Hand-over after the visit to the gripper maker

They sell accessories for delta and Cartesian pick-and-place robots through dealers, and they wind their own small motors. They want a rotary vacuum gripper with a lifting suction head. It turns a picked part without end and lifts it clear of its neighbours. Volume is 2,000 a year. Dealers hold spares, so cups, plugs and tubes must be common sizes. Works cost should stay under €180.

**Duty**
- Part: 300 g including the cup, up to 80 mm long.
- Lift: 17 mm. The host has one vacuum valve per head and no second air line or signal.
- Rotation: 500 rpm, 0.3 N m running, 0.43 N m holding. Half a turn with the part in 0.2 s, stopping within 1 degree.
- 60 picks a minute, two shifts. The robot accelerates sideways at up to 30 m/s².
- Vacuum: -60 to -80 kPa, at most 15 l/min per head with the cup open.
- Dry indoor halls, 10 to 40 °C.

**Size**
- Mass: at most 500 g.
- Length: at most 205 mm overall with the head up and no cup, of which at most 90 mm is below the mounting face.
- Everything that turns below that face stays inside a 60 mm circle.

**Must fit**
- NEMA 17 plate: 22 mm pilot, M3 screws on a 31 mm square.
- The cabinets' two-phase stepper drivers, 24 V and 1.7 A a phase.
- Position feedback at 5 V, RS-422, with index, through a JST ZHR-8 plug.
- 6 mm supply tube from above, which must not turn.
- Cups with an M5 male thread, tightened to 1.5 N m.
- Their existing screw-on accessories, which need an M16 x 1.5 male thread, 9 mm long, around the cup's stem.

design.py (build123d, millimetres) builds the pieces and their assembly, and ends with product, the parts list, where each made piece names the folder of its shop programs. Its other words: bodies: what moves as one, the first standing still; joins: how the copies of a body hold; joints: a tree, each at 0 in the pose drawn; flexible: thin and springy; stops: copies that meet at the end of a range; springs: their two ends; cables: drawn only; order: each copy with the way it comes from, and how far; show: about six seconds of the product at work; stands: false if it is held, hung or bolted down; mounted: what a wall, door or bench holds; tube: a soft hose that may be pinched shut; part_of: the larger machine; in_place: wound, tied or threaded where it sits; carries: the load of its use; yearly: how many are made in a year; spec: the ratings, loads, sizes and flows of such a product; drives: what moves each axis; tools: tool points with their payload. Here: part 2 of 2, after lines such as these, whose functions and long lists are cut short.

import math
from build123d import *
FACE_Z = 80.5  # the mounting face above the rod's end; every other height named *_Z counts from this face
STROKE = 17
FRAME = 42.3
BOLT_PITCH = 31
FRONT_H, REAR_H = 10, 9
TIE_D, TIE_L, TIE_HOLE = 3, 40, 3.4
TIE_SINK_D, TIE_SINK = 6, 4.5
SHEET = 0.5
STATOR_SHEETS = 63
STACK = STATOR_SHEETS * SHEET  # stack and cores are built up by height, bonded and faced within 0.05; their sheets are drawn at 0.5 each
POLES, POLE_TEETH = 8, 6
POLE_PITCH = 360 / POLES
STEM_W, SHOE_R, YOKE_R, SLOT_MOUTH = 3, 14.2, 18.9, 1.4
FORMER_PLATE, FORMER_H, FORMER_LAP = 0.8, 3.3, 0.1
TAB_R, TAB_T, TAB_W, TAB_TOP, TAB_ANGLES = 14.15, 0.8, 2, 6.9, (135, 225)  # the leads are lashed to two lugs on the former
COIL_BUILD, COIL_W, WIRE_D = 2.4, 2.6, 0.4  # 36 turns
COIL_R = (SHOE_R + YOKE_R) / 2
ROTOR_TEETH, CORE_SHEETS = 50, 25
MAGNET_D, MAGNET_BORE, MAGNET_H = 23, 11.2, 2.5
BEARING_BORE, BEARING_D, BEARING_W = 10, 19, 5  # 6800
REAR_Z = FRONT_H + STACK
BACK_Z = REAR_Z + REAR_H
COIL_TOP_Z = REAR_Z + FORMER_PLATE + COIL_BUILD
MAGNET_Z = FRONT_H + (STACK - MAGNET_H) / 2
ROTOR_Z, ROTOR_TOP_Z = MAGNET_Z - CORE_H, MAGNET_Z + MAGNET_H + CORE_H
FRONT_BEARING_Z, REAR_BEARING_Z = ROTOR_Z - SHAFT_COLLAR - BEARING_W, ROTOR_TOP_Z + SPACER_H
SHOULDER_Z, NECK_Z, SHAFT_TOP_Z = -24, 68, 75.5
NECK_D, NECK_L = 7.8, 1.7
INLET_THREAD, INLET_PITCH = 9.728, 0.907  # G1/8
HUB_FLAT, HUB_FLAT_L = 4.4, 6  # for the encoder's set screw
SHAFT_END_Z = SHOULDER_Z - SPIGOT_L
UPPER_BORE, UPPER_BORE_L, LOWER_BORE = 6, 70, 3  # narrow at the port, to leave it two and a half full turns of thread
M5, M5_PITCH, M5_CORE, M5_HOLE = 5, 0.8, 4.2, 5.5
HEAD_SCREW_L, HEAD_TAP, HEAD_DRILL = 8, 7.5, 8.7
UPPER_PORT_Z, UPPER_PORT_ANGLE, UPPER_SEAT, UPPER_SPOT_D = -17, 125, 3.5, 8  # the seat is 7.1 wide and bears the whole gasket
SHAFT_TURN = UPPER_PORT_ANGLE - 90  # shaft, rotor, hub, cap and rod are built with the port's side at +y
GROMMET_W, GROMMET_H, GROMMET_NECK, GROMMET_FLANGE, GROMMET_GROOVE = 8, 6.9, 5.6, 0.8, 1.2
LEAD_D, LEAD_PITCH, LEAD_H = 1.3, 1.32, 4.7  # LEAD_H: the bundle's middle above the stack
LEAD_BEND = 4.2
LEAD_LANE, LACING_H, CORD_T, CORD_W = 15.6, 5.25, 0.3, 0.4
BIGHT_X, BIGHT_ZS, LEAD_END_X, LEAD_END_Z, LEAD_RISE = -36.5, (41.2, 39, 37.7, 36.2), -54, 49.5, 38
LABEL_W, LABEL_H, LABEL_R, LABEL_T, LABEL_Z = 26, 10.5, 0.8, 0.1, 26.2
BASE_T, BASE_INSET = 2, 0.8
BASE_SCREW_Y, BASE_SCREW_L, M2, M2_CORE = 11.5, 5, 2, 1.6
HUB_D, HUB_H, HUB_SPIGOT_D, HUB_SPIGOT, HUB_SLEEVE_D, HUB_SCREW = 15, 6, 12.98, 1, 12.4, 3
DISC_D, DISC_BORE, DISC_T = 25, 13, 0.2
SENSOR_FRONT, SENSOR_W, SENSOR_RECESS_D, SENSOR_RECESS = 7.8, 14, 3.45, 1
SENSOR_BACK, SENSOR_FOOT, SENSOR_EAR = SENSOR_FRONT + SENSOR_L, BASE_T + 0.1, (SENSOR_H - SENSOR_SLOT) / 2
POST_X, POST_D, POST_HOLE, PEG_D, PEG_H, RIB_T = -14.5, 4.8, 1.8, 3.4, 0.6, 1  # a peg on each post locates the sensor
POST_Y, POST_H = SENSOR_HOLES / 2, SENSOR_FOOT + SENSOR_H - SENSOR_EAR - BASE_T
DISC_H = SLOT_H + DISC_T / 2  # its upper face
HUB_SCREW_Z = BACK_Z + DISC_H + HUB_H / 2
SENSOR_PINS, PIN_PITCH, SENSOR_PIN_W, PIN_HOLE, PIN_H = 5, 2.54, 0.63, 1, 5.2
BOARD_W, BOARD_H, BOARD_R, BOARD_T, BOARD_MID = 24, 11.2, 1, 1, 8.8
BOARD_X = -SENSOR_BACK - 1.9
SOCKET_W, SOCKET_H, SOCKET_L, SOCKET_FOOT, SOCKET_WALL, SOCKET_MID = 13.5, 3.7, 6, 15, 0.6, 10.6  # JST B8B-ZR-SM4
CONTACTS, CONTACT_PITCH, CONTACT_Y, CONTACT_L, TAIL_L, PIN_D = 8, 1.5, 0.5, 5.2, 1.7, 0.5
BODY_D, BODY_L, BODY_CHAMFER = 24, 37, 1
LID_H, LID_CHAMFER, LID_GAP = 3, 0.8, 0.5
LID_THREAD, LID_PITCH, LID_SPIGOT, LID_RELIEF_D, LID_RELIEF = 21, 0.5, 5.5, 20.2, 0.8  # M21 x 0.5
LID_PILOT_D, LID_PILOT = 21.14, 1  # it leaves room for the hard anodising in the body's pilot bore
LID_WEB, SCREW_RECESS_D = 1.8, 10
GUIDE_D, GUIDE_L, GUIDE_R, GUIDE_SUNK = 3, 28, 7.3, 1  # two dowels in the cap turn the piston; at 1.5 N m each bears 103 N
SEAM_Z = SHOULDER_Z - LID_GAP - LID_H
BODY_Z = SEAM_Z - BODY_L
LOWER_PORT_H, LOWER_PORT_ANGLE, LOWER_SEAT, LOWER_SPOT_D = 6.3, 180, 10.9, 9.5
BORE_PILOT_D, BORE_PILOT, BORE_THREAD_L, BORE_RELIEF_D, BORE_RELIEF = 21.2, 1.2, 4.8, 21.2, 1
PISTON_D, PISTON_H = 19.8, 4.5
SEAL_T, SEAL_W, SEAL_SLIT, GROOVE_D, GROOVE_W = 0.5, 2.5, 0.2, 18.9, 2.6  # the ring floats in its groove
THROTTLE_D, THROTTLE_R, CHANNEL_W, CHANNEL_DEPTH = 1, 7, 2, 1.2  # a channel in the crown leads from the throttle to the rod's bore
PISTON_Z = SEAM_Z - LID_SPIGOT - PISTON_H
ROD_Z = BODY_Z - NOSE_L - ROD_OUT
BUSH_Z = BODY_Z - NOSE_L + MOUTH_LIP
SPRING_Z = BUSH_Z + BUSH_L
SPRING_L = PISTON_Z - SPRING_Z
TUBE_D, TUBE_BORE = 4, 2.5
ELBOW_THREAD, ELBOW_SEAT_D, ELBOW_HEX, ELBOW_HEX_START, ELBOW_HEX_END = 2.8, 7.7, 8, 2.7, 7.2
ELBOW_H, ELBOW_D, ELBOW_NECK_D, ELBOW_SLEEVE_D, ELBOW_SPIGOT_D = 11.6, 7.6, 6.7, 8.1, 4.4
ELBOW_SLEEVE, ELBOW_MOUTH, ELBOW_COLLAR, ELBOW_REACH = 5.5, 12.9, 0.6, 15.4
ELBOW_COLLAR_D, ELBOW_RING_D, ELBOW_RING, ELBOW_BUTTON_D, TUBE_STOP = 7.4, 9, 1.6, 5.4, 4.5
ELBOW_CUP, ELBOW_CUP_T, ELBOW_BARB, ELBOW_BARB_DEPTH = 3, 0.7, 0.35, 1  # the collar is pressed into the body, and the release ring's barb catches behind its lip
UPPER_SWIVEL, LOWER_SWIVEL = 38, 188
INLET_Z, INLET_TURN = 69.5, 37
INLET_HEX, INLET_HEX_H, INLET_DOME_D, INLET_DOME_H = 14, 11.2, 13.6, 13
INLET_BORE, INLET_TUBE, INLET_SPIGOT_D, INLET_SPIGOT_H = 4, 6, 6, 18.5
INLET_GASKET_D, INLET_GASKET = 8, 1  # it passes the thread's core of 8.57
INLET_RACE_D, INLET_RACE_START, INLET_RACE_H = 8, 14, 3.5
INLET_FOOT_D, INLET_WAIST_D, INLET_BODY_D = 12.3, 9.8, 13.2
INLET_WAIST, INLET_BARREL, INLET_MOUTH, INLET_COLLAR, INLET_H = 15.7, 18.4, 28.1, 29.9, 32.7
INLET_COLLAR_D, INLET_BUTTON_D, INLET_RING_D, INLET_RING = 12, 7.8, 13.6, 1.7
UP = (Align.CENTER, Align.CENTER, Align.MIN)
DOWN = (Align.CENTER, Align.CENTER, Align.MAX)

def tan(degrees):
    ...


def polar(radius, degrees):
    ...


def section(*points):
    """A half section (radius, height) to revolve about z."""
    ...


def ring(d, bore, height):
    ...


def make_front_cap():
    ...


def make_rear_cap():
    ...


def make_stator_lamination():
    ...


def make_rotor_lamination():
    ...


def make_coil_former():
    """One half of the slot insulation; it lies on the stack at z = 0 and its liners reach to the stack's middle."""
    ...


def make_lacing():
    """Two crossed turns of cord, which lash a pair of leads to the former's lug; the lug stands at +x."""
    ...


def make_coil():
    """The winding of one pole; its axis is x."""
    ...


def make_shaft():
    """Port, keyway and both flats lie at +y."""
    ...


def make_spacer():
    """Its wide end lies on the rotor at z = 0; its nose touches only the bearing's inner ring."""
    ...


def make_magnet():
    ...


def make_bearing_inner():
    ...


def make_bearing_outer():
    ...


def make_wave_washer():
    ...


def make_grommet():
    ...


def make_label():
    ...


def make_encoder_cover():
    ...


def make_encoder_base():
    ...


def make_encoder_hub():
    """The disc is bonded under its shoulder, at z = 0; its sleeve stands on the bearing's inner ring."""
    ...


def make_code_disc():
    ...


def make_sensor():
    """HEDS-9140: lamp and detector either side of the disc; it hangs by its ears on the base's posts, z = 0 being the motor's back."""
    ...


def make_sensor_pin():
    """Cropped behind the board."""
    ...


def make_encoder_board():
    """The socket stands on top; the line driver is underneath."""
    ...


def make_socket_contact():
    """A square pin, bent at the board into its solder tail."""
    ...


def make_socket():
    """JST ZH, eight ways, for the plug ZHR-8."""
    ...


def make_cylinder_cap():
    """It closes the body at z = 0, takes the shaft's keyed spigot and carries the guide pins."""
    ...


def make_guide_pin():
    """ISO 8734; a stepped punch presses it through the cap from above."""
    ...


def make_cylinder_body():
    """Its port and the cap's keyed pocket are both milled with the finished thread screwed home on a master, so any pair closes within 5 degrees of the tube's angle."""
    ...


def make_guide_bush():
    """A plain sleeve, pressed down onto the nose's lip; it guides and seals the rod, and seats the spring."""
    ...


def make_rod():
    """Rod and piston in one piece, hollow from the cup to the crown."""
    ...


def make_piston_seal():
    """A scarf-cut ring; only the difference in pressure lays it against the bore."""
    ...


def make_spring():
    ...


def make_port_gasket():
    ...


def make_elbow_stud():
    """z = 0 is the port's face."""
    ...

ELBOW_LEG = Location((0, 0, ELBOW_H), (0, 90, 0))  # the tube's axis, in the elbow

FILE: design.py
def make_elbow_body():
    r, sleeve = ELBOW_D / 2, ELBOW_SLEEVE_D / 2
    with BuildPart() as leg:
        revolve(section((0, 0), (ELBOW_NECK_D / 2, 0), (ELBOW_NECK_D / 2, ELBOW_SLEEVE), (sleeve, ELBOW_SLEEVE), (sleeve, ELBOW_MOUTH - 2),
                        (ELBOW_COLLAR_D / 2, ELBOW_MOUTH), (0, ELBOW_MOUTH)), Axis.Z)
    with BuildPart() as body:
        with BuildSketch(Plane.XZ):
            with BuildLine():
                Polyline((0, ELBOW_H + r), (0, ELBOW_HEX_END), (sleeve, ELBOW_HEX_END), (sleeve, ELBOW_HEX_END + 0.6), (r, ELBOW_HEX_END + 1.4), (r, ELBOW_H))
                RadiusArc((r, ELBOW_H), (0, ELBOW_H + r), -r)
            make_face()
        revolve(axis=Axis.Z, revolution_arc=360)
        with Locations(ELBOW_LEG):
            add(leg.part)
            Cylinder(TUBE_BORE / 2, ELBOW_MOUTH, align=UP, mode=Mode.SUBTRACT)
            with Locations((0, 0, TUBE_STOP)):
                Cylinder(TUBE_D / 2, ELBOW_MOUTH, align=UP, mode=Mode.SUBTRACT)
            with Locations((0, 0, ELBOW_MOUTH - ELBOW_CUP)):
                Cylinder(ELBOW_BUTTON_D / 2 + ELBOW_CUP_T, ELBOW_CUP, align=UP, mode=Mode.SUBTRACT)
        with Locations((0, 0, ELBOW_HEX_END)):
            Cylinder(ELBOW_SPIGOT_D / 2, 2, align=UP, mode=Mode.SUBTRACT)
            Cylinder(TUBE_BORE / 2 + 0.15, ELBOW_H - ELBOW_HEX_END + TUBE_BORE / 2 + 0.2, align=UP, mode=Mode.SUBTRACT)
    return body.part


def make_elbow_collar():
    bore, top, foot, lip = ELBOW_BUTTON_D / 2, ELBOW_MOUTH + ELBOW_COLLAR, ELBOW_MOUTH - ELBOW_CUP, ELBOW_MOUTH - ELBOW_BARB_DEPTH
    with BuildPart() as collar:
        revolve(section((bore, lip), (bore + ELBOW_BARB, lip), (bore + ELBOW_BARB, foot), (bore + ELBOW_CUP_T, foot), (bore + ELBOW_CUP_T, ELBOW_MOUTH),
                        (ELBOW_COLLAR_D / 2, ELBOW_MOUTH), (ELBOW_COLLAR_D / 2, top), (bore, top)), Axis.Z)
    return collar.part


def make_elbow_ring():
    stem, under, lip = ELBOW_BUTTON_D / 2, ELBOW_REACH - ELBOW_RING, ELBOW_MOUTH - ELBOW_BARB_DEPTH
    with BuildPart() as button:
        revolve(section((TUBE_D / 2, ELBOW_MOUTH - 2), (stem, ELBOW_MOUTH - 2), (stem + ELBOW_BARB - 0.05, lip), (stem, lip), (stem, under), (ELBOW_RING_D / 2, under),
                        (ELBOW_RING_D / 2, ELBOW_REACH), (TUBE_D / 2, ELBOW_REACH)), Axis.Z)
        fillet(button.edges().filter_by(GeomType.CIRCLE).group_by(SortBy.RADIUS)[-1], 0.4)
    return button.part


def port(angle, seat, height):
    """A radial port: z points out of it, x down."""
    return Rot(0, 0, angle) * Pos(seat, 0, FACE_Z + height) * Rot(0, 90, 0)


PORTS = [port(UPPER_PORT_ANGLE, UPPER_SEAT, UPPER_PORT_Z), port(LOWER_PORT_ANGLE, LOWER_SEAT, BODY_Z + LOWER_PORT_H)]
ELBOWS = [place * Rot(0, 0, swivel) for place, swivel in zip(PORTS, (UPPER_SWIVEL, LOWER_SWIVEL))]


def make_tube():
    upper, lower = (Plane(elbow * ELBOW_LEG) for elbow in ELBOWS)
    with BuildPart() as tube:
        with BuildLine() as way:
            Line(upper.origin + upper.z_dir * TUBE_STOP, start := upper.origin + upper.z_dir * ELBOW_REACH)
            Spline(start, end := lower.origin + lower.z_dir * ELBOW_REACH, tangents=(upper.z_dir, -lower.z_dir))
            Line(end, lower.origin + lower.z_dir * TUBE_STOP)
        with BuildSketch(upper.offset(TUBE_STOP)):
            Circle(TUBE_D / 2)
            Circle(TUBE_BORE / 2, mode=Mode.SUBTRACT)
        sweep(path=way.line)
    return tube.part


INLET_DEPTH = SHAFT_TOP_Z - INLET_Z + INLET_GASKET


def make_inlet_gasket():
    return ring(INLET_GASKET_D, UPPER_BORE, INLET_GASKET)


def make_inlet_stud():
    with BuildPart() as stud:
        with BuildSketch():
            RegularPolygon(INLET_HEX / 2, 6, major_radius=False)
        extrude(amount=INLET_HEX_H)
        Cylinder(INLET_DOME_D / 2, INLET_DOME_H, align=UP)
        fillet(stud.faces().sort_by(Axis.Z)[-1].edges(), 1.5)
        Cylinder(INLET_SPIGOT_D / 2, INLET_SPIGOT_H, align=UP)
        with Locations((0, 0, INLET_RACE_START)):
            Cylinder(INLET_RACE_D / 2, INLET_RACE_H, align=UP)
        Cylinder(INLET_THREAD / 2, INLET_DEPTH, align=UP, mode=Mode.SUBTRACT)
        Hole(INLET_BORE / 2)
    return stud.part


def make_inlet_body():
    foot, waist, r, bottom = INLET_FOOT_D / 2, INLET_WAIST_D / 2, INLET_BODY_D / 2, INLET_DOME_H + 0.05
    with BuildPart() as body:
        with BuildSketch(Plane.XZ) as half:
            with BuildLine():
                Polyline((foot, INLET_MOUTH), (0, INLET_MOUTH), (0, bottom), (foot, bottom), (foot, INLET_WAIST), (waist, INLET_WAIST), (waist, INLET_BARREL),
                         (r - 0.2, INLET_BARREL), (r, INLET_MOUTH - 4))
                TangentArc((r, INLET_MOUTH - 4), (foot, INLET_MOUTH), tangent=(0, 1))
            make_face()
            fillet(half.vertices().group_by(Axis.Y)[0].sort_by(Axis.X)[-1], 1)
        revolve(axis=Axis.Z)
        revolve(section((0, 0), (INLET_SPIGOT_D / 2 + 0.03, 0), (INLET_SPIGOT_D / 2 + 0.03, INLET_SPIGOT_H + 0.05), (INLET_BORE / 2, INLET_SPIGOT_H + 0.05),
                        (INLET_BORE / 2, INLET_SPIGOT_H + 1), (INLET_TUBE / 2, INLET_SPIGOT_H + 1), (INLET_TUBE / 2, INLET_MOUTH - 4), (waist, INLET_MOUTH - 4),
                        (waist, INLET_MOUTH), (0, INLET_MOUTH)), Axis.Z, mode=Mode.SUBTRACT)
        with Locations((0, 0, INLET_RACE_START - 0.03)):
            Cylinder(INLET_RACE_D / 2 + 0.03, INLET_RACE_H + 0.06, align=UP, mode=Mode.SUBTRACT)
    return body.part


def make_inlet_collar():
    bore, seat = INLET_BUTTON_D / 2, INLET_WAIST_D / 2
    with BuildPart() as collar:
        revolve(section((bore, INLET_MOUTH - 2), (bore + 0.5, INLET_MOUTH - 2), (bore + 0.5, INLET_MOUTH - 4), (seat, INLET_MOUTH - 4), (seat, INLET_MOUTH),
                        (INLET_COLLAR_D / 2, INLET_MOUTH), (INLET_COLLAR_D / 2, INLET_COLLAR), (bore, INLET_COLLAR)), Axis.Z)
    return collar.part


def make_inlet_ring():
    under = INLET_H - INLET_RING
    with BuildPart() as button:
        revolve(section((INLET_TUBE / 2, INLET_MOUTH - 3), (INLET_BUTTON_D / 2, INLET_MOUTH - 3), (INLET_BUTTON_D / 2 + 0.4, INLET_MOUTH - 2),
                        (INLET_BUTTON_D / 2, INLET_MOUTH - 2), (INLET_BUTTON_D / 2, under), (INLET_RING_D / 2, under), (INLET_RING_D / 2, INLET_H),
                        (INLET_TUBE / 2 + 0.4, INLET_H), (INLET_TUBE / 2, INLET_H - 0.4)), Axis.Z)
        fillet(button.edges().filter_by(GeomType.CIRCLE).group_by(SortBy.RADIUS)[-1], 0.2)
    return button.part


# ---------------------------------------------------------------- screws

def pan_screw(d, length, head_d, head_h, point=None):
    with BuildPart() as screw:
        Cylinder(head_d / 2, head_h, align=UP)
        fillet(screw.faces().sort_by(Axis.Z)[-1].edges(), head_h / 2)
        tip, taper = (0.2, point) if point else (0.38 * d, 0.12 * d)
        revolve(section((0, 0), (0, -length), (tip, -length), (d / 2, taper - length), (d / 2, 0)), Axis.Z)
        with Locations((0, 0, head_h)):  # cross recess
            for turn in (0, 90):
                Box(head_d / 2, d / 5, head_h * 0.55, rotation=(0, 0, turn), align=DOWN, mode=Mode.SUBTRACT)
    return screw.part


def set_screw(d, length):
    with BuildPart() as screw:
        Cylinder(d / 2, length, align=DOWN)
        chamfer(screw.faces().sort_by(Axis.Z)[0].edges(), 0.12 * d)
        with BuildSketch():
            RegularPolygon(d / 4, 6, major_radius=False)
        extrude(amount=-0.39 * d, mode=Mode.SUBTRACT)
    return screw.part


def make_tie_screw():
    with BuildPart() as screw:
        Cylinder(TIE_D / 2, TIE_L, align=DOWN)
        chamfer(screw.faces().sort_by(Axis.Z)[0].edges(), 0.36)
        Cylinder(5.5 / 2, TIE_D, align=UP)
        chamfer(screw.faces().sort_by(Axis.Z)[-1].edges(), 0.25)
        with BuildSketch(Plane.XY.offset(TIE_D)):
            RegularPolygon(2.5 / 2, 6, major_radius=False)
        extrude(amount=-1.65, mode=Mode.SUBTRACT)
    return screw.part


def make_base_screw():
    return pan_screw(M2, BASE_SCREW_L, 4, 1.6)


def make_sensor_screw():
    return pan_screw(2.2, 9.5, 4.2, 1.8, point=1.8)


def make_hub_screw():
    return set_screw(HUB_SCREW, 3)


def make_head_screw():
    """ISO 7380; it draws the cylinder's cap onto the shaft and shuts the shaft's bore."""
    with BuildPart() as screw:
        with BuildSketch(Plane.XZ):
            with BuildLine():
                Polyline((1.9, 2.75), (0, 2.75), (0, -HEAD_SCREW_L), (1.9, -HEAD_SCREW_L), (M5 / 2, 0.6 - HEAD_SCREW_L), (M5 / 2, 0), (4.75, 0), (4.75, 0.4))
                ThreePointArc((4.75, 0.4), (3.6, 1.9), (1.9, 2.75))
            make_face()
        revolve(axis=Axis.Z)
        with BuildSketch(Plane.XY.offset(2.75)):
            RegularPolygon(1.5, 6, major_radius=False)
        extrude(amount=-2, mode=Mode.SUBTRACT)
    return screw.part


def at(z, x=0, y=0):
    return Pos(x, y, FACE_Z + z)


FLIP, OVER, CLOCKED = Rot(180, 0, 0), Rot(0, 180, 0), Rot(0, 0, SHAFT_TURN)
FACING_OUT = Location(Plane((0, 0, 0), x_dir=(0, -1, 0), z_dir=(-1, 0, 0)))  # z points out of the lead side, y up
CORNERS = [(x * BOLT_PITCH / 2, y * BOLT_PITCH / 2) for x in (1, -1) for y in (1, -1)]
CONTACT_YS = [(n - (CONTACTS - 1) / 2) * CONTACT_PITCH for n in range(CONTACTS)]
PIN_YS = [(n - (SENSOR_PINS - 1) / 2) * PIN_PITCH for n in range(SENSOR_PINS)]
SOCKET_X = BOARD_X - BOARD_T

if __name__ == "__main__":
    stator_sheet, rotor_sheet, former, coil, lacing = make_stator_lamination(), make_rotor_lamination(), make_coil_former(), make_coil(), make_lacing()
    inner, outer, tie_screw, base_screw, sensor_screw = make_bearing_inner(), make_bearing_outer(), make_tie_screw(), make_base_screw(), make_sensor_screw()
    pin, contact, guide_pin = make_sensor_pin(), make_socket_contact(), make_guide_pin()
    gasket, stud, elbow, collar, button = make_port_gasket(), make_elbow_stud(), make_elbow_body(), make_elbow_collar(), make_elbow_ring()
    assembly = Compound(children=[
        at(FRONT_H) * FLIP * make_front_cap(),  # Front cap-1
        *[at(FRONT_H + n * SHEET) * stator_sheet for n in range(STATOR_SHEETS)],  # Stator lamination
        at(FRONT_H) * FLIP * former,  # Coil former-1
        at(REAR_Z) * former,  # Coil former-2
        *[Rot(0, 0, n * POLE_PITCH) * at(FRONT_H + STACK / 2, COIL_R) * coil for n in range(POLES)],  # Coil
        *[at(REAR_Z + LACING_H) * Rot(0, 0, angle) * lacing for angle in TAB_ANGLES],  # Lacing
        at(REAR_Z) * make_rear_cap(),  # Rear cap-1
        *[at(BACK_Z - TIE_SINK, x, y) * tie_screw for x, y in CORNERS],  # Tie screw
        *[at(z) * outer for z in (FRONT_BEARING_Z, REAR_BEARING_Z)],  # Bearing outer ring
        *[at(z) * inner for z in (FRONT_BEARING_Z, REAR_BEARING_Z)],  # Bearing inner ring
        at(REAR_BEARING_Z + BEARING_W) * make_wave_washer(),  # Wave washer-1
        at(REAR_Z, -FRAME / 2) * make_grommet(),  # Grommet-1
        at(LABEL_Z, -FRAME / 2) * FACING_OUT * make_label(),  # Label-1
        at(0) * CLOCKED * make_shaft(),  # Shaft-1
        at(ROTOR_TOP_Z) * make_spacer(),  # Spacer-1
        *[at(ROTOR_Z + n * SHEET) * CLOCKED * rotor_sheet for n in range(CORE_SHEETS)],  # Rotor lamination
        *[at(MAGNET_Z + MAGNET_H + (n + 1) * SHEET) * CLOCKED * OVER * rotor_sheet for n in range(CORE_SHEETS)],  # Rotor lamination
        at(MAGNET_Z) * make_magnet(),  # Magnet-1
        at(BACK_Z) * make_encoder_base(),  # Encoder base-1
        *[at(BACK_Z + BASE_T, 0, side * BASE_SCREW_Y) * base_screw for side in (1, -1)],  # Base screw
        at(BACK_Z + DISC_H) * CLOCKED * make_encoder_hub(),  # Encoder hub-1
        at(BACK_Z + DISC_H - DISC_T) * make_code_disc(),  # Code disc-1
        CLOCKED * at(HUB_SCREW_Z, 0, HUB_FLAT + HUB_SCREW) * Rot(-90, 0, 0) * make_hub_screw(),  # Hub screw-1
        at(BACK_Z) * make_sensor(),  # Sensor-1
        *[at(BACK_Z + PIN_H, -SENSOR_BACK, y) * FACING_OUT * pin for y in PIN_YS],  # Sensor pin
        *[at(BACK_Z + BASE_T + POST_H + SENSOR_EAR, POST_X, side * POST_Y) * sensor_screw for side in (1, -1)],  # Sensor screw
        at(BACK_Z + BOARD_MID, BOARD_X) * FACING_OUT * make_encoder_board(),  # Encoder board-1
        at(BACK_Z + SOCKET_MID, SOCKET_X) * FACING_OUT * make_socket(),  # Socket-1
        *[at(BACK_Z + SOCKET_MID, SOCKET_X, y) * FACING_OUT * contact for y in CONTACT_YS],  # Socket contact
        at(BACK_Z + BASE_T) * make_encoder_cover(),  # Encoder cover-1
        at(SHAFT_TOP_Z) * make_inlet_gasket(),  # Inlet gasket-1
        at(INLET_Z) * Rot(0, 0, INLET_TURN) * make_inlet_stud(),  # Inlet stud-1
        at(INLET_Z) * make_inlet_body(),  # Inlet body-1
        at(INLET_Z) * make_inlet_collar(),  # Inlet collar-1
        at(INLET_Z) * make_inlet_ring(),  # Inlet release ring-1
        at(SEAM_Z) * CLOCKED * make_cylinder_cap(),  # Cylinder cap-1
        *[CLOCKED * at(SEAM_Z + LID_H - GUIDE_SUNK, side * GUIDE_R) * guide_pin for side in (1, -1)],  # Guide pin
        at(SHAFT_END_Z - LID_WEB) * FLIP * make_head_screw(),  # Head screw-1
        at(BODY_Z) * make_cylinder_body(),  # Cylinder body-1
        at(BUSH_Z) * make_guide_bush(),  # Guide bush-1
        at(ROD_Z) * CLOCKED * make_rod(),  # Rod-1
        at(PISTON_Z + (PISTON_H - SEAL_W) / 2) * CLOCKED * make_piston_seal(),  # Piston seal-1
        at(SPRING_Z) * make_spring(),  # Spring-1
        *[place * gasket for place in PORTS],  # Port gasket
        *[place * Rot(0, 0, turn) * stud for place, turn in zip(PORTS, (30, 10))],  # Elbow stud
        *[place * elbow for place in ELBOWS],  # Elbow body
        *[place * ELBOW_LEG * collar for place in ELBOWS],  # Elbow collar
        *[place * ELBOW_LEG * button for place in ELBOWS],  # Elbow release ring
        make_tube(),  # Tube-1
    ])


def copies(name, count, first=1):
    return [f"{name}-{n}" for n in range(first, first + count)]


def point(x, y, z):
    return [x, y, FACE_Z + z]


def thread(male, d, pitch, start, end):
    return {"male": male, "d": d, "pitch": pitch, "from": start, "to": end}


def lead(finish, side, level, sag):
    """A motor lead: from its solder joint on a coil, over the end turns, through its lacing and the grommet, and out in a bight that sags to that height."""
    y, z, laced = side * LEAD_PITCH / 2, REAR_Z + LEAD_H + level * LEAD_PITCH / 2, REAR_Z + LACING_H + level * LEAD_PITCH / 2
    over_pole = lambda pole, height: ["housing", point(*polar(LEAD_LANE, side * pole * POLE_PITCH), height), [*polar(1, side * (pole * POLE_PITCH + 90)), 0]]
    joint = COIL_TOP_Z + LEAD_D / 2
    mouth = -FRAME / 2 - GROMMET_FLANGE
    return {"d": LEAD_D, "finish": finish, "through": [
        *([over_pole(1, joint), over_pole(2, z)] if level > 0 else [over_pole(2, joint)]), over_pole(3, laced),
        ["housing", point(-YOKE_R + LEAD_BEND, side * (LEAD_BEND + LEAD_PITCH / 2), z), [0, -side, 0]],
        ["housing", point(-YOKE_R, y, z), [-1, 0, 0]],
        ["housing", point(mouth, y, z), [-1, 0, 0]],
        ["housing", point((mouth + BIGHT_X) / 2, y, (z + sag) / 2), [BIGHT_X - mouth, 0, 1.7 * (sag - z)]],
        ["housing", point(BIGHT_X, y, sag), [-1, 0, 0]],
        ["housing", point(LEAD_END_X, y, LEAD_END_Z + (sag - BIGHT_ZS[0]) / 2), [-1, 0, tan(LEAD_RISE)]]]}


def crossover(start, end, radius, front=False):
    """The winding wire from one coil to the next of its phase, over the rear or the front end turns."""
    z = FRONT_H - FORMER_PLATE - COIL_BUILD - WIRE_D / 2 if front else COIL_TOP_Z + WIRE_D / 2
    return {"d": WIRE_D, "finish": "copper", "through": [["housing", point(*polar(radius, a), z), [*polar(1, a + 90), 0]] for a in range(start, end + 1, 45)]}


def stacked(sheets):
    return [{"put": sheets[:1]}, *[{"put": [sheet], "from": ABOVE, "travel": 5} for sheet in sheets[1:]]]


STATOR, ROTOR, COILS = copies("Stator lamination", STATOR_SHEETS), copies("Rotor lamination", 2 * CORE_SHEETS), copies("Coil", POLES)
CORES, GUIDES = {"front core": ROTOR[:CORE_SHEETS], "rear core": ROTOR[CORE_SHEETS:]}, copies("Guide pin", 2)
SENSOR = ["Sensor-1", *copies("Sensor pin", SENSOR_PINS)]
SOCKET = ["Socket-1", *copies("Socket contact", CONTACTS)]
INLET = ["Inlet body-1", "Inlet collar-1", "Inlet release ring-1"]
ELBOW_PARTS = [[f"Elbow {part}-{n}" for part in ("stud", "body", "collar", "release ring")] for n in (1, 2)]
PORT_WAYS = [list(Plane(place).z_dir) for place in PORTS]
ELBOW_UNIT = "miniature push-in elbow M5, 4 mm tube, swivelling, for vacuum"
INLET_UNIT = "rotary push-in fitting G1/8 female, 6 mm tube, two ball races and NBR rotary seal, 500 rpm, for vacuum"
SENSOR_UNIT = "optical encoder module HEDS-9140-A00, 5 V, 3 channels, 500 lines at 11 mm radius"
SOCKET_UNIT = "board socket JST B8B-ZR-SM4-TF, 8 ways, 1 A"
LOCKED = [("Head screw-1", "Shaft-1"), ("Cylinder body-1", "Cylinder cap-1"), ("Inlet stud-1", "Shaft-1"),
          ("Elbow stud-1", "Shaft-1"), ("Elbow stud-2", "Cylinder body-1"), ("Hub screw-1", "Encoder hub-1"), ("Base screw-1", "Rear cap-1"), ("Base screw-2", "Rear cap-1")]
ABOVE, BELOW = [0, 0, 1], [0, 0, -1]

product = {
    "name": "Rotary vacuum gripper with lifting suction head",
    "yearly": 2000,
    "part_of": "delta robot",
    "stands": False,
    "mounted": ["Front cap-1"],
    "pieces": {
        "Front cap": {"folder": "front_cap", "material": "aluminium A380", "finish": "#2b2b29 paint"},
        "Rear cap": {"folder": "rear_cap", "material": "aluminium A380", "finish": "#2b2b29 paint"},
        "Stator lamination": {"folder": "stator_lamination", "material": "electrical steel M400-50A", "finish": "blackened steel"},
        "Rotor lamination": {"folder": "rotor_lamination", "material": "electrical steel M400-50A", "finish": "steel"},
        "Coil former": {"folder": "coil_former", "material": "PA6", "finish": "white plastic"},  # a heat-stabilised grade, for a class B winding
        "Coil": {"bought": "enamelled copper wire 0.4, 36 turns", "material": "copper", "finish": "copper", "grams": 3.2},
        "Lacing": {"bought": "polyester lacing cord 0.4, knotted", "material": "polyester cord", "finish": "white plastic", "grams": 0.01},
        "Tie screw": {"bought": f"ISO4762 M3x{TIE_L}"},
        "Bearing outer ring": {"bought": "BEARING 6800"},
        "Bearing inner ring": {"bought": "BEARING 6800"},
        "Wave washer": {"bought": "wave spring washer for a bearing seat of 19, 18.6 x 15.3 x 0.25, free height 1.9, 25 N", "material": "spring steel", "finish": "bright steel", "grams": 0.17, "flexible": True},
        "Grommet": {"folder": "grommet", "material": "TPE", "finish": "#8d938b plastic"},
        "Label": {"folder": "label", "material": "PET", "finish": "white plastic"},
        "Shaft": {"folder": "shaft", "material": "stainless steel 303", "finish": "stainless steel", "threads": [
            thread(True, INLET_THREAD, INLET_PITCH, [0, 0, SHAFT_TOP_Z], [0, 0, NECK_Z + NECK_L])]},
        "Spacer": {"folder": "spacer", "material": "aluminium 6061-T6", "finish": "aluminium"},
        "Magnet": {"bought": "ring magnet 23 x 11.2 x 2.5, magnetised along, neodymium 38SH", "material": "neodymium magnet", "finish": "nickel", "grams": 5.9},
        "Encoder base": {"folder": "encoder_base", "material": "PBT-GF30", "finish": "#262624 plastic"},  # it bears the motor's heat, its screws and their locker
        "Encoder cover": {"folder": "encoder_cover", "material": "PC-ABS", "finish": "#262624 plastic"},
        "Base screw": {"bought": f"ISO7045 M2x{BASE_SCREW_L}"},
        "Encoder hub": {"folder": "encoder_hub", "material": "aluminium 6061-T6", "finish": "aluminium"},
        "Code disc": {"bought": "code disc 25 x 13 x 0.2, 500 lines and index", "material": "stainless steel", "finish": "stainless steel", "grams": 0.5},
        "Hub screw": {"bought": "ISO4026 M3x3"},
        "Sensor": {"bought": SENSOR_UNIT, "material": "PC", "finish": "black plastic", "grams": 2.2},
        "Sensor pin": {"bought": SENSOR_UNIT, "material": "brass", "finish": "tin"},
        "Sensor screw": {"bought": "TAPPING 2.2x9.5"},
        "Encoder board": {"folder": "encoder_board", "material": "FR4", "finish": "#18241b plastic"},
        "Socket": {"bought": SOCKET_UNIT, "material": "PA6", "finish": "#e9e7cf plastic", "grams": 0.25},
        "Socket contact": {"bought": SOCKET_UNIT, "material": "brass", "finish": "tin"},
        "Inlet gasket": {"bought": "flat sealing ring DIN 7603 A 6 x 8 x 1", "material": "nylon", "finish": "white plastic", "grams": 0.03},
        "Inlet stud": {"bought": INLET_UNIT, "material": "brass", "finish": "nickel", "grams": 14, "threads": [thread(False, INLET_THREAD, INLET_PITCH, [0, 0, 0], [0, 0, INLET_DEPTH])]},
        "Inlet body": {"bought": INLET_UNIT, "material": "pbt", "finish": "black plastic", "grams": 2},
        "Inlet collar": {"bought": INLET_UNIT, "material": "brass", "finish": "nickel", "grams": 1.5},
        "Inlet release ring": {"bought": INLET_UNIT, "material": "pom", "finish": "#6fa8dc plastic", "grams": 0.4},
        "Cylinder cap": {"folder": "cylinder_cap", "material": "aluminium 6061-T6", "finish": "#1c1c1c anodised aluminium", "threads": [
            thread(True, LID_THREAD, LID_PITCH, [0, 0, -LID_SPIGOT], [0, 0, -LID_PILOT - LID_RELIEF])]},
        "Guide pin": {"bought": f"hardened dowel pin {GUIDE_D} m6 x {GUIDE_L}, martensitic stainless steel C1, ISO 8734", "material": "hardened stainless steel 420", "finish": "stainless steel", "grams": 1.55},
        "Head screw": {"bought": f"ISO7380 M5x{HEAD_SCREW_L}"},
        "Cylinder body": {"folder": "cylinder_body", "material": "aluminium 6061-T6", "finish": "#66665c anodised aluminium", "threads": [
            thread(False, LID_THREAD, LID_PITCH, [0, 0, BODY_L - BORE_PILOT], [0, 0, BODY_L - BORE_THREAD_L])]},
        "Guide bush": {"folder": "guide_bush", "material": "acetal (POM)", "finish": "#e8dfa8 plastic"},
        "Rod": {"folder": "rod", "material": "aluminium 6061-T6", "finish": "#66665c anodised aluminium"},
        "Piston seal": {"bought": "PTFE piston ring 20 x 19 x 2.5, scarf-cut, dry running", "material": "PTFE", "finish": "white plastic", "grams": 0.16, "flexible": True},
        "Spring": {"folder": "spring", "material": "stainless steel 304", "finish": "stainless steel"},
        "Port gasket": {"bought": "flat sealing ring 5 x 7 x 0.5, for M5", "material": "nylon", "finish": "black plastic", "grams": 0.02},
        "Elbow stud": {"bought": ELBOW_UNIT, "material": "brass", "finish": "nickel", "grams": 2.6, "threads": [thread(True, M5, M5_PITCH, [0, 0, 0], [0, 0, -ELBOW_THREAD])]},
        "Elbow body": {"bought": ELBOW_UNIT, "material": "pbt", "finish": "black plastic", "grams": 0.7},
        "Elbow collar": {"bought": ELBOW_UNIT, "material": "brass", "finish": "nickel", "grams": 0.3},
        "Elbow release ring": {"bought": ELBOW_UNIT, "material": "pom", "finish": "#4aa3dc plastic", "grams": 0.15},
        "Tube": {"bought": "polyurethane air tube 4 x 2.5, cut to length, about 38", "material": "TPU", "finish": "#4aa3dc plastic", "grams": 0.35, "tube": TUBE_D, "flexible": True},
    },

    "bodies": {
        "housing": ["Front cap-1"],
        "spindle": ["Shaft-1", "Spacer-1", *ROTOR, "Magnet-1", *copies("Bearing inner ring", 2), "Encoder hub-1", "Code disc-1", "Hub screw-1",
                    "Inlet gasket-1", "Inlet stud-1", "Cylinder cap-1", *GUIDES, "Head screw-1", "Cylinder body-1", "Guide bush-1", "Spring-1", *copies("Port gasket", 2),
                    *ELBOW_PARTS[0], *ELBOW_PARTS[1], "Tube-1"],
        "plunger": ["Rod-1", "Piston seal-1"],
        "inlet": INLET,
    },
    "joins": [
        *[[a, b, "glue"] for pack in (STATOR, *CORES.values()) for a, b in zip(pack, pack[1:])],  # bonding varnish on the sheet, baked under pressure on the stacking pins
        *[[sheet, "Shaft-1", "glue"] for sheet in ROTOR],  # epoxy, class F
        *[[coil, "Coil former-2", "tie"] for coil in COILS],  # each is wound round both formers and varnished
        *[[lacing, "Coil former-2", "tie"] for lacing in copies("Lacing", 2)],
        *[[ring, "Shaft-1", "press"] for ring in copies("Bearing inner ring", 2)],
        ["Bearing outer ring-1", "Front cap-1", "glue"],  # retaining compound: a push on the rod doesn't reach the wave washer or the code disc
        ["Magnet-1", ROTOR[CORE_SHEETS - 1], "magnet"],
        ["Label-1", STATOR[STATOR_SHEETS // 2], "glue"],
        ["Code disc-1", "Encoder hub-1", "glue"],
        *[[pin, "Encoder board-1", "solder"] for pin in SENSOR[1:]],
        *[[contact, "Encoder board-1", "solder"] for contact in SOCKET[1:]],
        *[[contact, "Socket-1", "press"] for contact in SOCKET[1:]],
        ["Inlet collar-1", "Inlet body-1", "press"],
        *[[collar, body, "press"] for collar, body in zip(copies("Elbow collar", 2), copies("Elbow body", 2))],
        ["Encoder cover-1", "Encoder base-1", "snap"],
        ["Guide bush-1", "Cylinder body-1", "press"],
        *[[pin, "Cylinder cap-1", "press"] for pin in GUIDES],
        *[[a, b, "glue"] for a, b in LOCKED],  # medium thread locker, which also seals
        *[["Tube-1", body, "press"] for body in copies("Elbow body", 2)],  # the push-in fittings hold it by claws and seal it by a lip
    ],
    "joints": [
        {"name": "rotation", "type": "hinge", "on": "housing", "moves": "spindle", "at": point(0, 0, FRONT_H), "axis": ABOVE},
        {"name": "lift", "type": "slide", "on": "spindle", "moves": "plunger", "at": point(0, 0, BODY_Z), "axis": BELOW, "range": [0, STROKE]},
        {"name": "swivel", "type": "hinge", "on": "spindle", "moves": "inlet", "at": point(0, 0, INLET_Z + INLET_WAIST), "axis": ABOVE},  # the supply tube keeps it still
    ],
    "stops": [{"joint": "lift", "at": 0, "between": ["Rod-1", "Cylinder cap-1"]}, {"joint": "lift", "at": STROKE, "between": ["Rod-1", "Cylinder body-1"]}],
    "springs": [{"copy": "Spring-1", "from": ["spindle", point(0, 0, SPRING_Z)], "to": ["plunger", point(0, 0, SPRING_Z + SPRING_L)]}],
    "drives": [
        {"joint": "rotation", "by": [STATOR[STATOR_SHEETS // 4], ROTOR[CORE_SHEETS // 2]], "rated": 0.3, "peak": 0.43, "speed": 3000, "brake": False},
        # Up, cup sealed: 70 mm2 give 4.2 N at -60 kPa and 5.6 N at -80 kPa; the spring adds 4 N or more; part and rod weigh 3.05 N, and ring and bush drag about 0.3 N.
        # Out, cup open: after the line's loss, 230 mm2 give 10 N at -60 kPa and 12 N at -80 kPa, against 8 N of spring at most and 0.7 N of drag.
        {"joint": "lift", "by": ["Cylinder body-1", "Rod-1"], "rated": 4.2, "peak": 5.6, "speed": 150, "brake": False},
    ],
    "tools": [{"on": "Rod-1", "at": point(0, 0, ROD_Z), "payload_kg": 0.3}],
    "carries": [{"on": ["Rod-1"], "newtons": 3}],
    # Motor rail: 24 to 48 V from the host's two-phase chopper driver, 1.7 A a phase, on 0.33 mm2 leads; the host's stop circuit cuts it.
    #   Phase A: white and brown, through the four straight coils. Phase B: blue and black, through the four diagonal ones.
    #   The leads are soldered to the windings and sleeved, lashed in pairs to the former's lugs, varnished with the coils, and gripped by the grommet.
    # Encoder rail: 5 V, 0.1 A from the host, through the ZH socket to the board; the sensor's pins stand in the board, whose RS-422 driver returns A, B and index.
    # Vacuum: from the host's valve, through the inlet. There is no brake, fan or stop button on the unit, and no wire to a turning part.
    "cables": [
        lead("black plastic", -1, 1, BIGHT_ZS[0]), lead("#9a6a5c plastic", -1, -1, BIGHT_ZS[1]), lead("#2f7fb0 plastic", 1, 1, BIGHT_ZS[2]), lead("white plastic", 1, -1, BIGHT_ZS[3]),
        crossover(0, 90, COIL_R + 0.9), crossover(0, 180, COIL_R + 0.5), crossover(180, 270, COIL_R + 0.9),
        *[crossover(start, start + 90, COIL_R, front=True) for start in (45, 135, 225)],
    ],
    "order": [
        {"put": ["Front cap-1"]},
        {"group": "stator", "steps": [
            *stacked(STATOR),  # then baked and faced, its bore honed and its corners ground from the bore
            {"put": ["Coil former-1"], "from": BELOW, "travel": 20}, {"put": ["Coil former-2"], "from": ABOVE, "travel": 20},
            {"put": COILS, "in_place": "wound"}, {"put": copies("Lacing", 2), "in_place": "tied"}]},
        {"put": ["@stator"], "from": ABOVE, "travel": 20},
        {"group": "rotor", "steps": [
            {"put": ["Shaft-1"]}, *[{"group": name, "steps": stacked(sheets)} for name, sheets in CORES.items()],
            *[{"put": [part], "from": ABOVE, "travel": 70} for part in ("@front core", "Magnet-1", "@rear core", "Spacer-1")],  # then cured, and ground on the journals
            {"put": ["Bearing inner ring-1", "Bearing outer ring-1"], "from": BELOW, "travel": 45},
            {"put": ["Bearing inner ring-2", "Bearing outer ring-2"], "from": ABOVE, "travel": 40}]},
        {"put": ["@rotor"], "from": ABOVE, "travel": 80},
        {"put": ["Wave washer-1"], "from": ABOVE, "travel": 35},
        {"put": ["Grommet-1"], "from": ABOVE, "travel": 40},
        {"put": ["Rear cap-1"], "from": ABOVE, "travel": 40},
        {"put": copies("Tie screw", 4), "from": ABOVE, "travel": 72},
        {"put": ["Encoder base-1"], "from": ABOVE, "travel": 30},
        {"put": copies("Base screw", 2), "from": ABOVE, "travel": 30},
        {"group": "code wheel", "steps": [{"put": ["Encoder hub-1"]}, {"put": ["Code disc-1"], "from": BELOW, "travel": 12}]},
        {"put": ["@code wheel"], "from": ABOVE, "travel": 30},
        {"put": ["Hub screw-1"], "from": PORT_WAYS[0], "travel": 20},
        {"group": "read head", "steps": [{"put": ["Encoder board-1"]}, {"put": SOCKET, "from": [-1, 0, 0], "travel": 10}, {"put": SENSOR, "from": [1, 0, 0], "travel": 10}]},
        {"put": ["@read head"], "path": [[0, 0, PEG_H + 0.1], [SENSOR_FRONT - DISC_D / 2 - 0.1, 0, 0], [0, 0, 25]]},
        {"put": copies("Sensor screw", 2), "from": ABOVE, "travel": 25},
        {"put": ["Encoder cover-1"], "from": ABOVE, "travel": 30},
        {"put": ["Inlet gasket-1"], "from": ABOVE, "travel": 10},
        {"put": ["Inlet stud-1", *INLET], "from": ABOVE, "travel": 15},
        {"put": ["Label-1"], "from": [-1, 0, 0], "travel": 10},
        # The head is packed beside the motor and goes onto the shaft at the robot, once the plate is on: it doesn't pass the plate's hole of 22
        {"group": "cap", "steps": [{"put": ["Cylinder cap-1"]}, {"put": GUIDES, "from": ABOVE, "travel": 32}]},
        {"put": ["@cap"], "from": BELOW, "travel": 8},
        {"put": ["Head screw-1"], "from": BELOW, "travel": 35},
        {"group": "plunger", "steps": [{"put": ["Rod-1"]}, {"put": ["Piston seal-1"], "from": ABOVE, "travel": 6}]},
        {"put": ["@plunger"], "from": BELOW, "travel": 25},
        {"put": ["Spring-1"], "from": BELOW, "travel": 45},
        {"group": "barrel", "steps": [{"put": ["Cylinder body-1"]}, {"put": ["Guide bush-1"], "from": ABOVE, "travel": 50}]},
        {"put": ["@barrel"], "from": BELOW, "travel": 55},
        *[step for n, way in enumerate(PORT_WAYS) for step in ({"put": [f"Port gasket-{n + 1}"], "from": way, "travel": 25}, {"put": ELBOW_PARTS[n], "from": way, "travel": 25})],
        {"put": ["Tube-1"], "in_place": "threaded"},  # it is bent by hand and pushed into both elbows
    ],
    "show": [
        {"move": {"lift": STROKE}, "seconds": 0.7}, {"move": {"lift": 0}, "seconds": 0.6}, {"move": {"rotation": 450, "swivel": -450}, "seconds": 1.8},
        {"move": {"lift": STROKE}, "seconds": 0.7}, {"move": {"lift": 0}, "seconds": 0.6}, {"move": {"rotation": 0, "swivel": 0}, "seconds": 1.8},
    ],
    "spec": {
        "grams": 440,
        "size": [None, None, 183],
        "volts": 24,
        "mates": [["Front cap-1", "NEMA 17"], ["Rod-1", "M5"]],
        "work": [{"drive": "lift", "by": "fluid", "out": "lift", "travel": STROKE, "newtons": 3, "rated": 12}],  # the outward stroke, which seats the cup, before the spring is taken off
        "loads": [{"on": "Rod-1", "newtons": 3, "way": BELOW}, {"joint": "rotation", "newton_metres": 0.43}],
        "flows": [{"of": "vacuum", "bar": 0.8, "in": point(0, 0, INLET_Z + INLET_H - 2), "out": point(0, 0, ROD_Z + 2), "bore": THROTTLE_D}],
    },
}
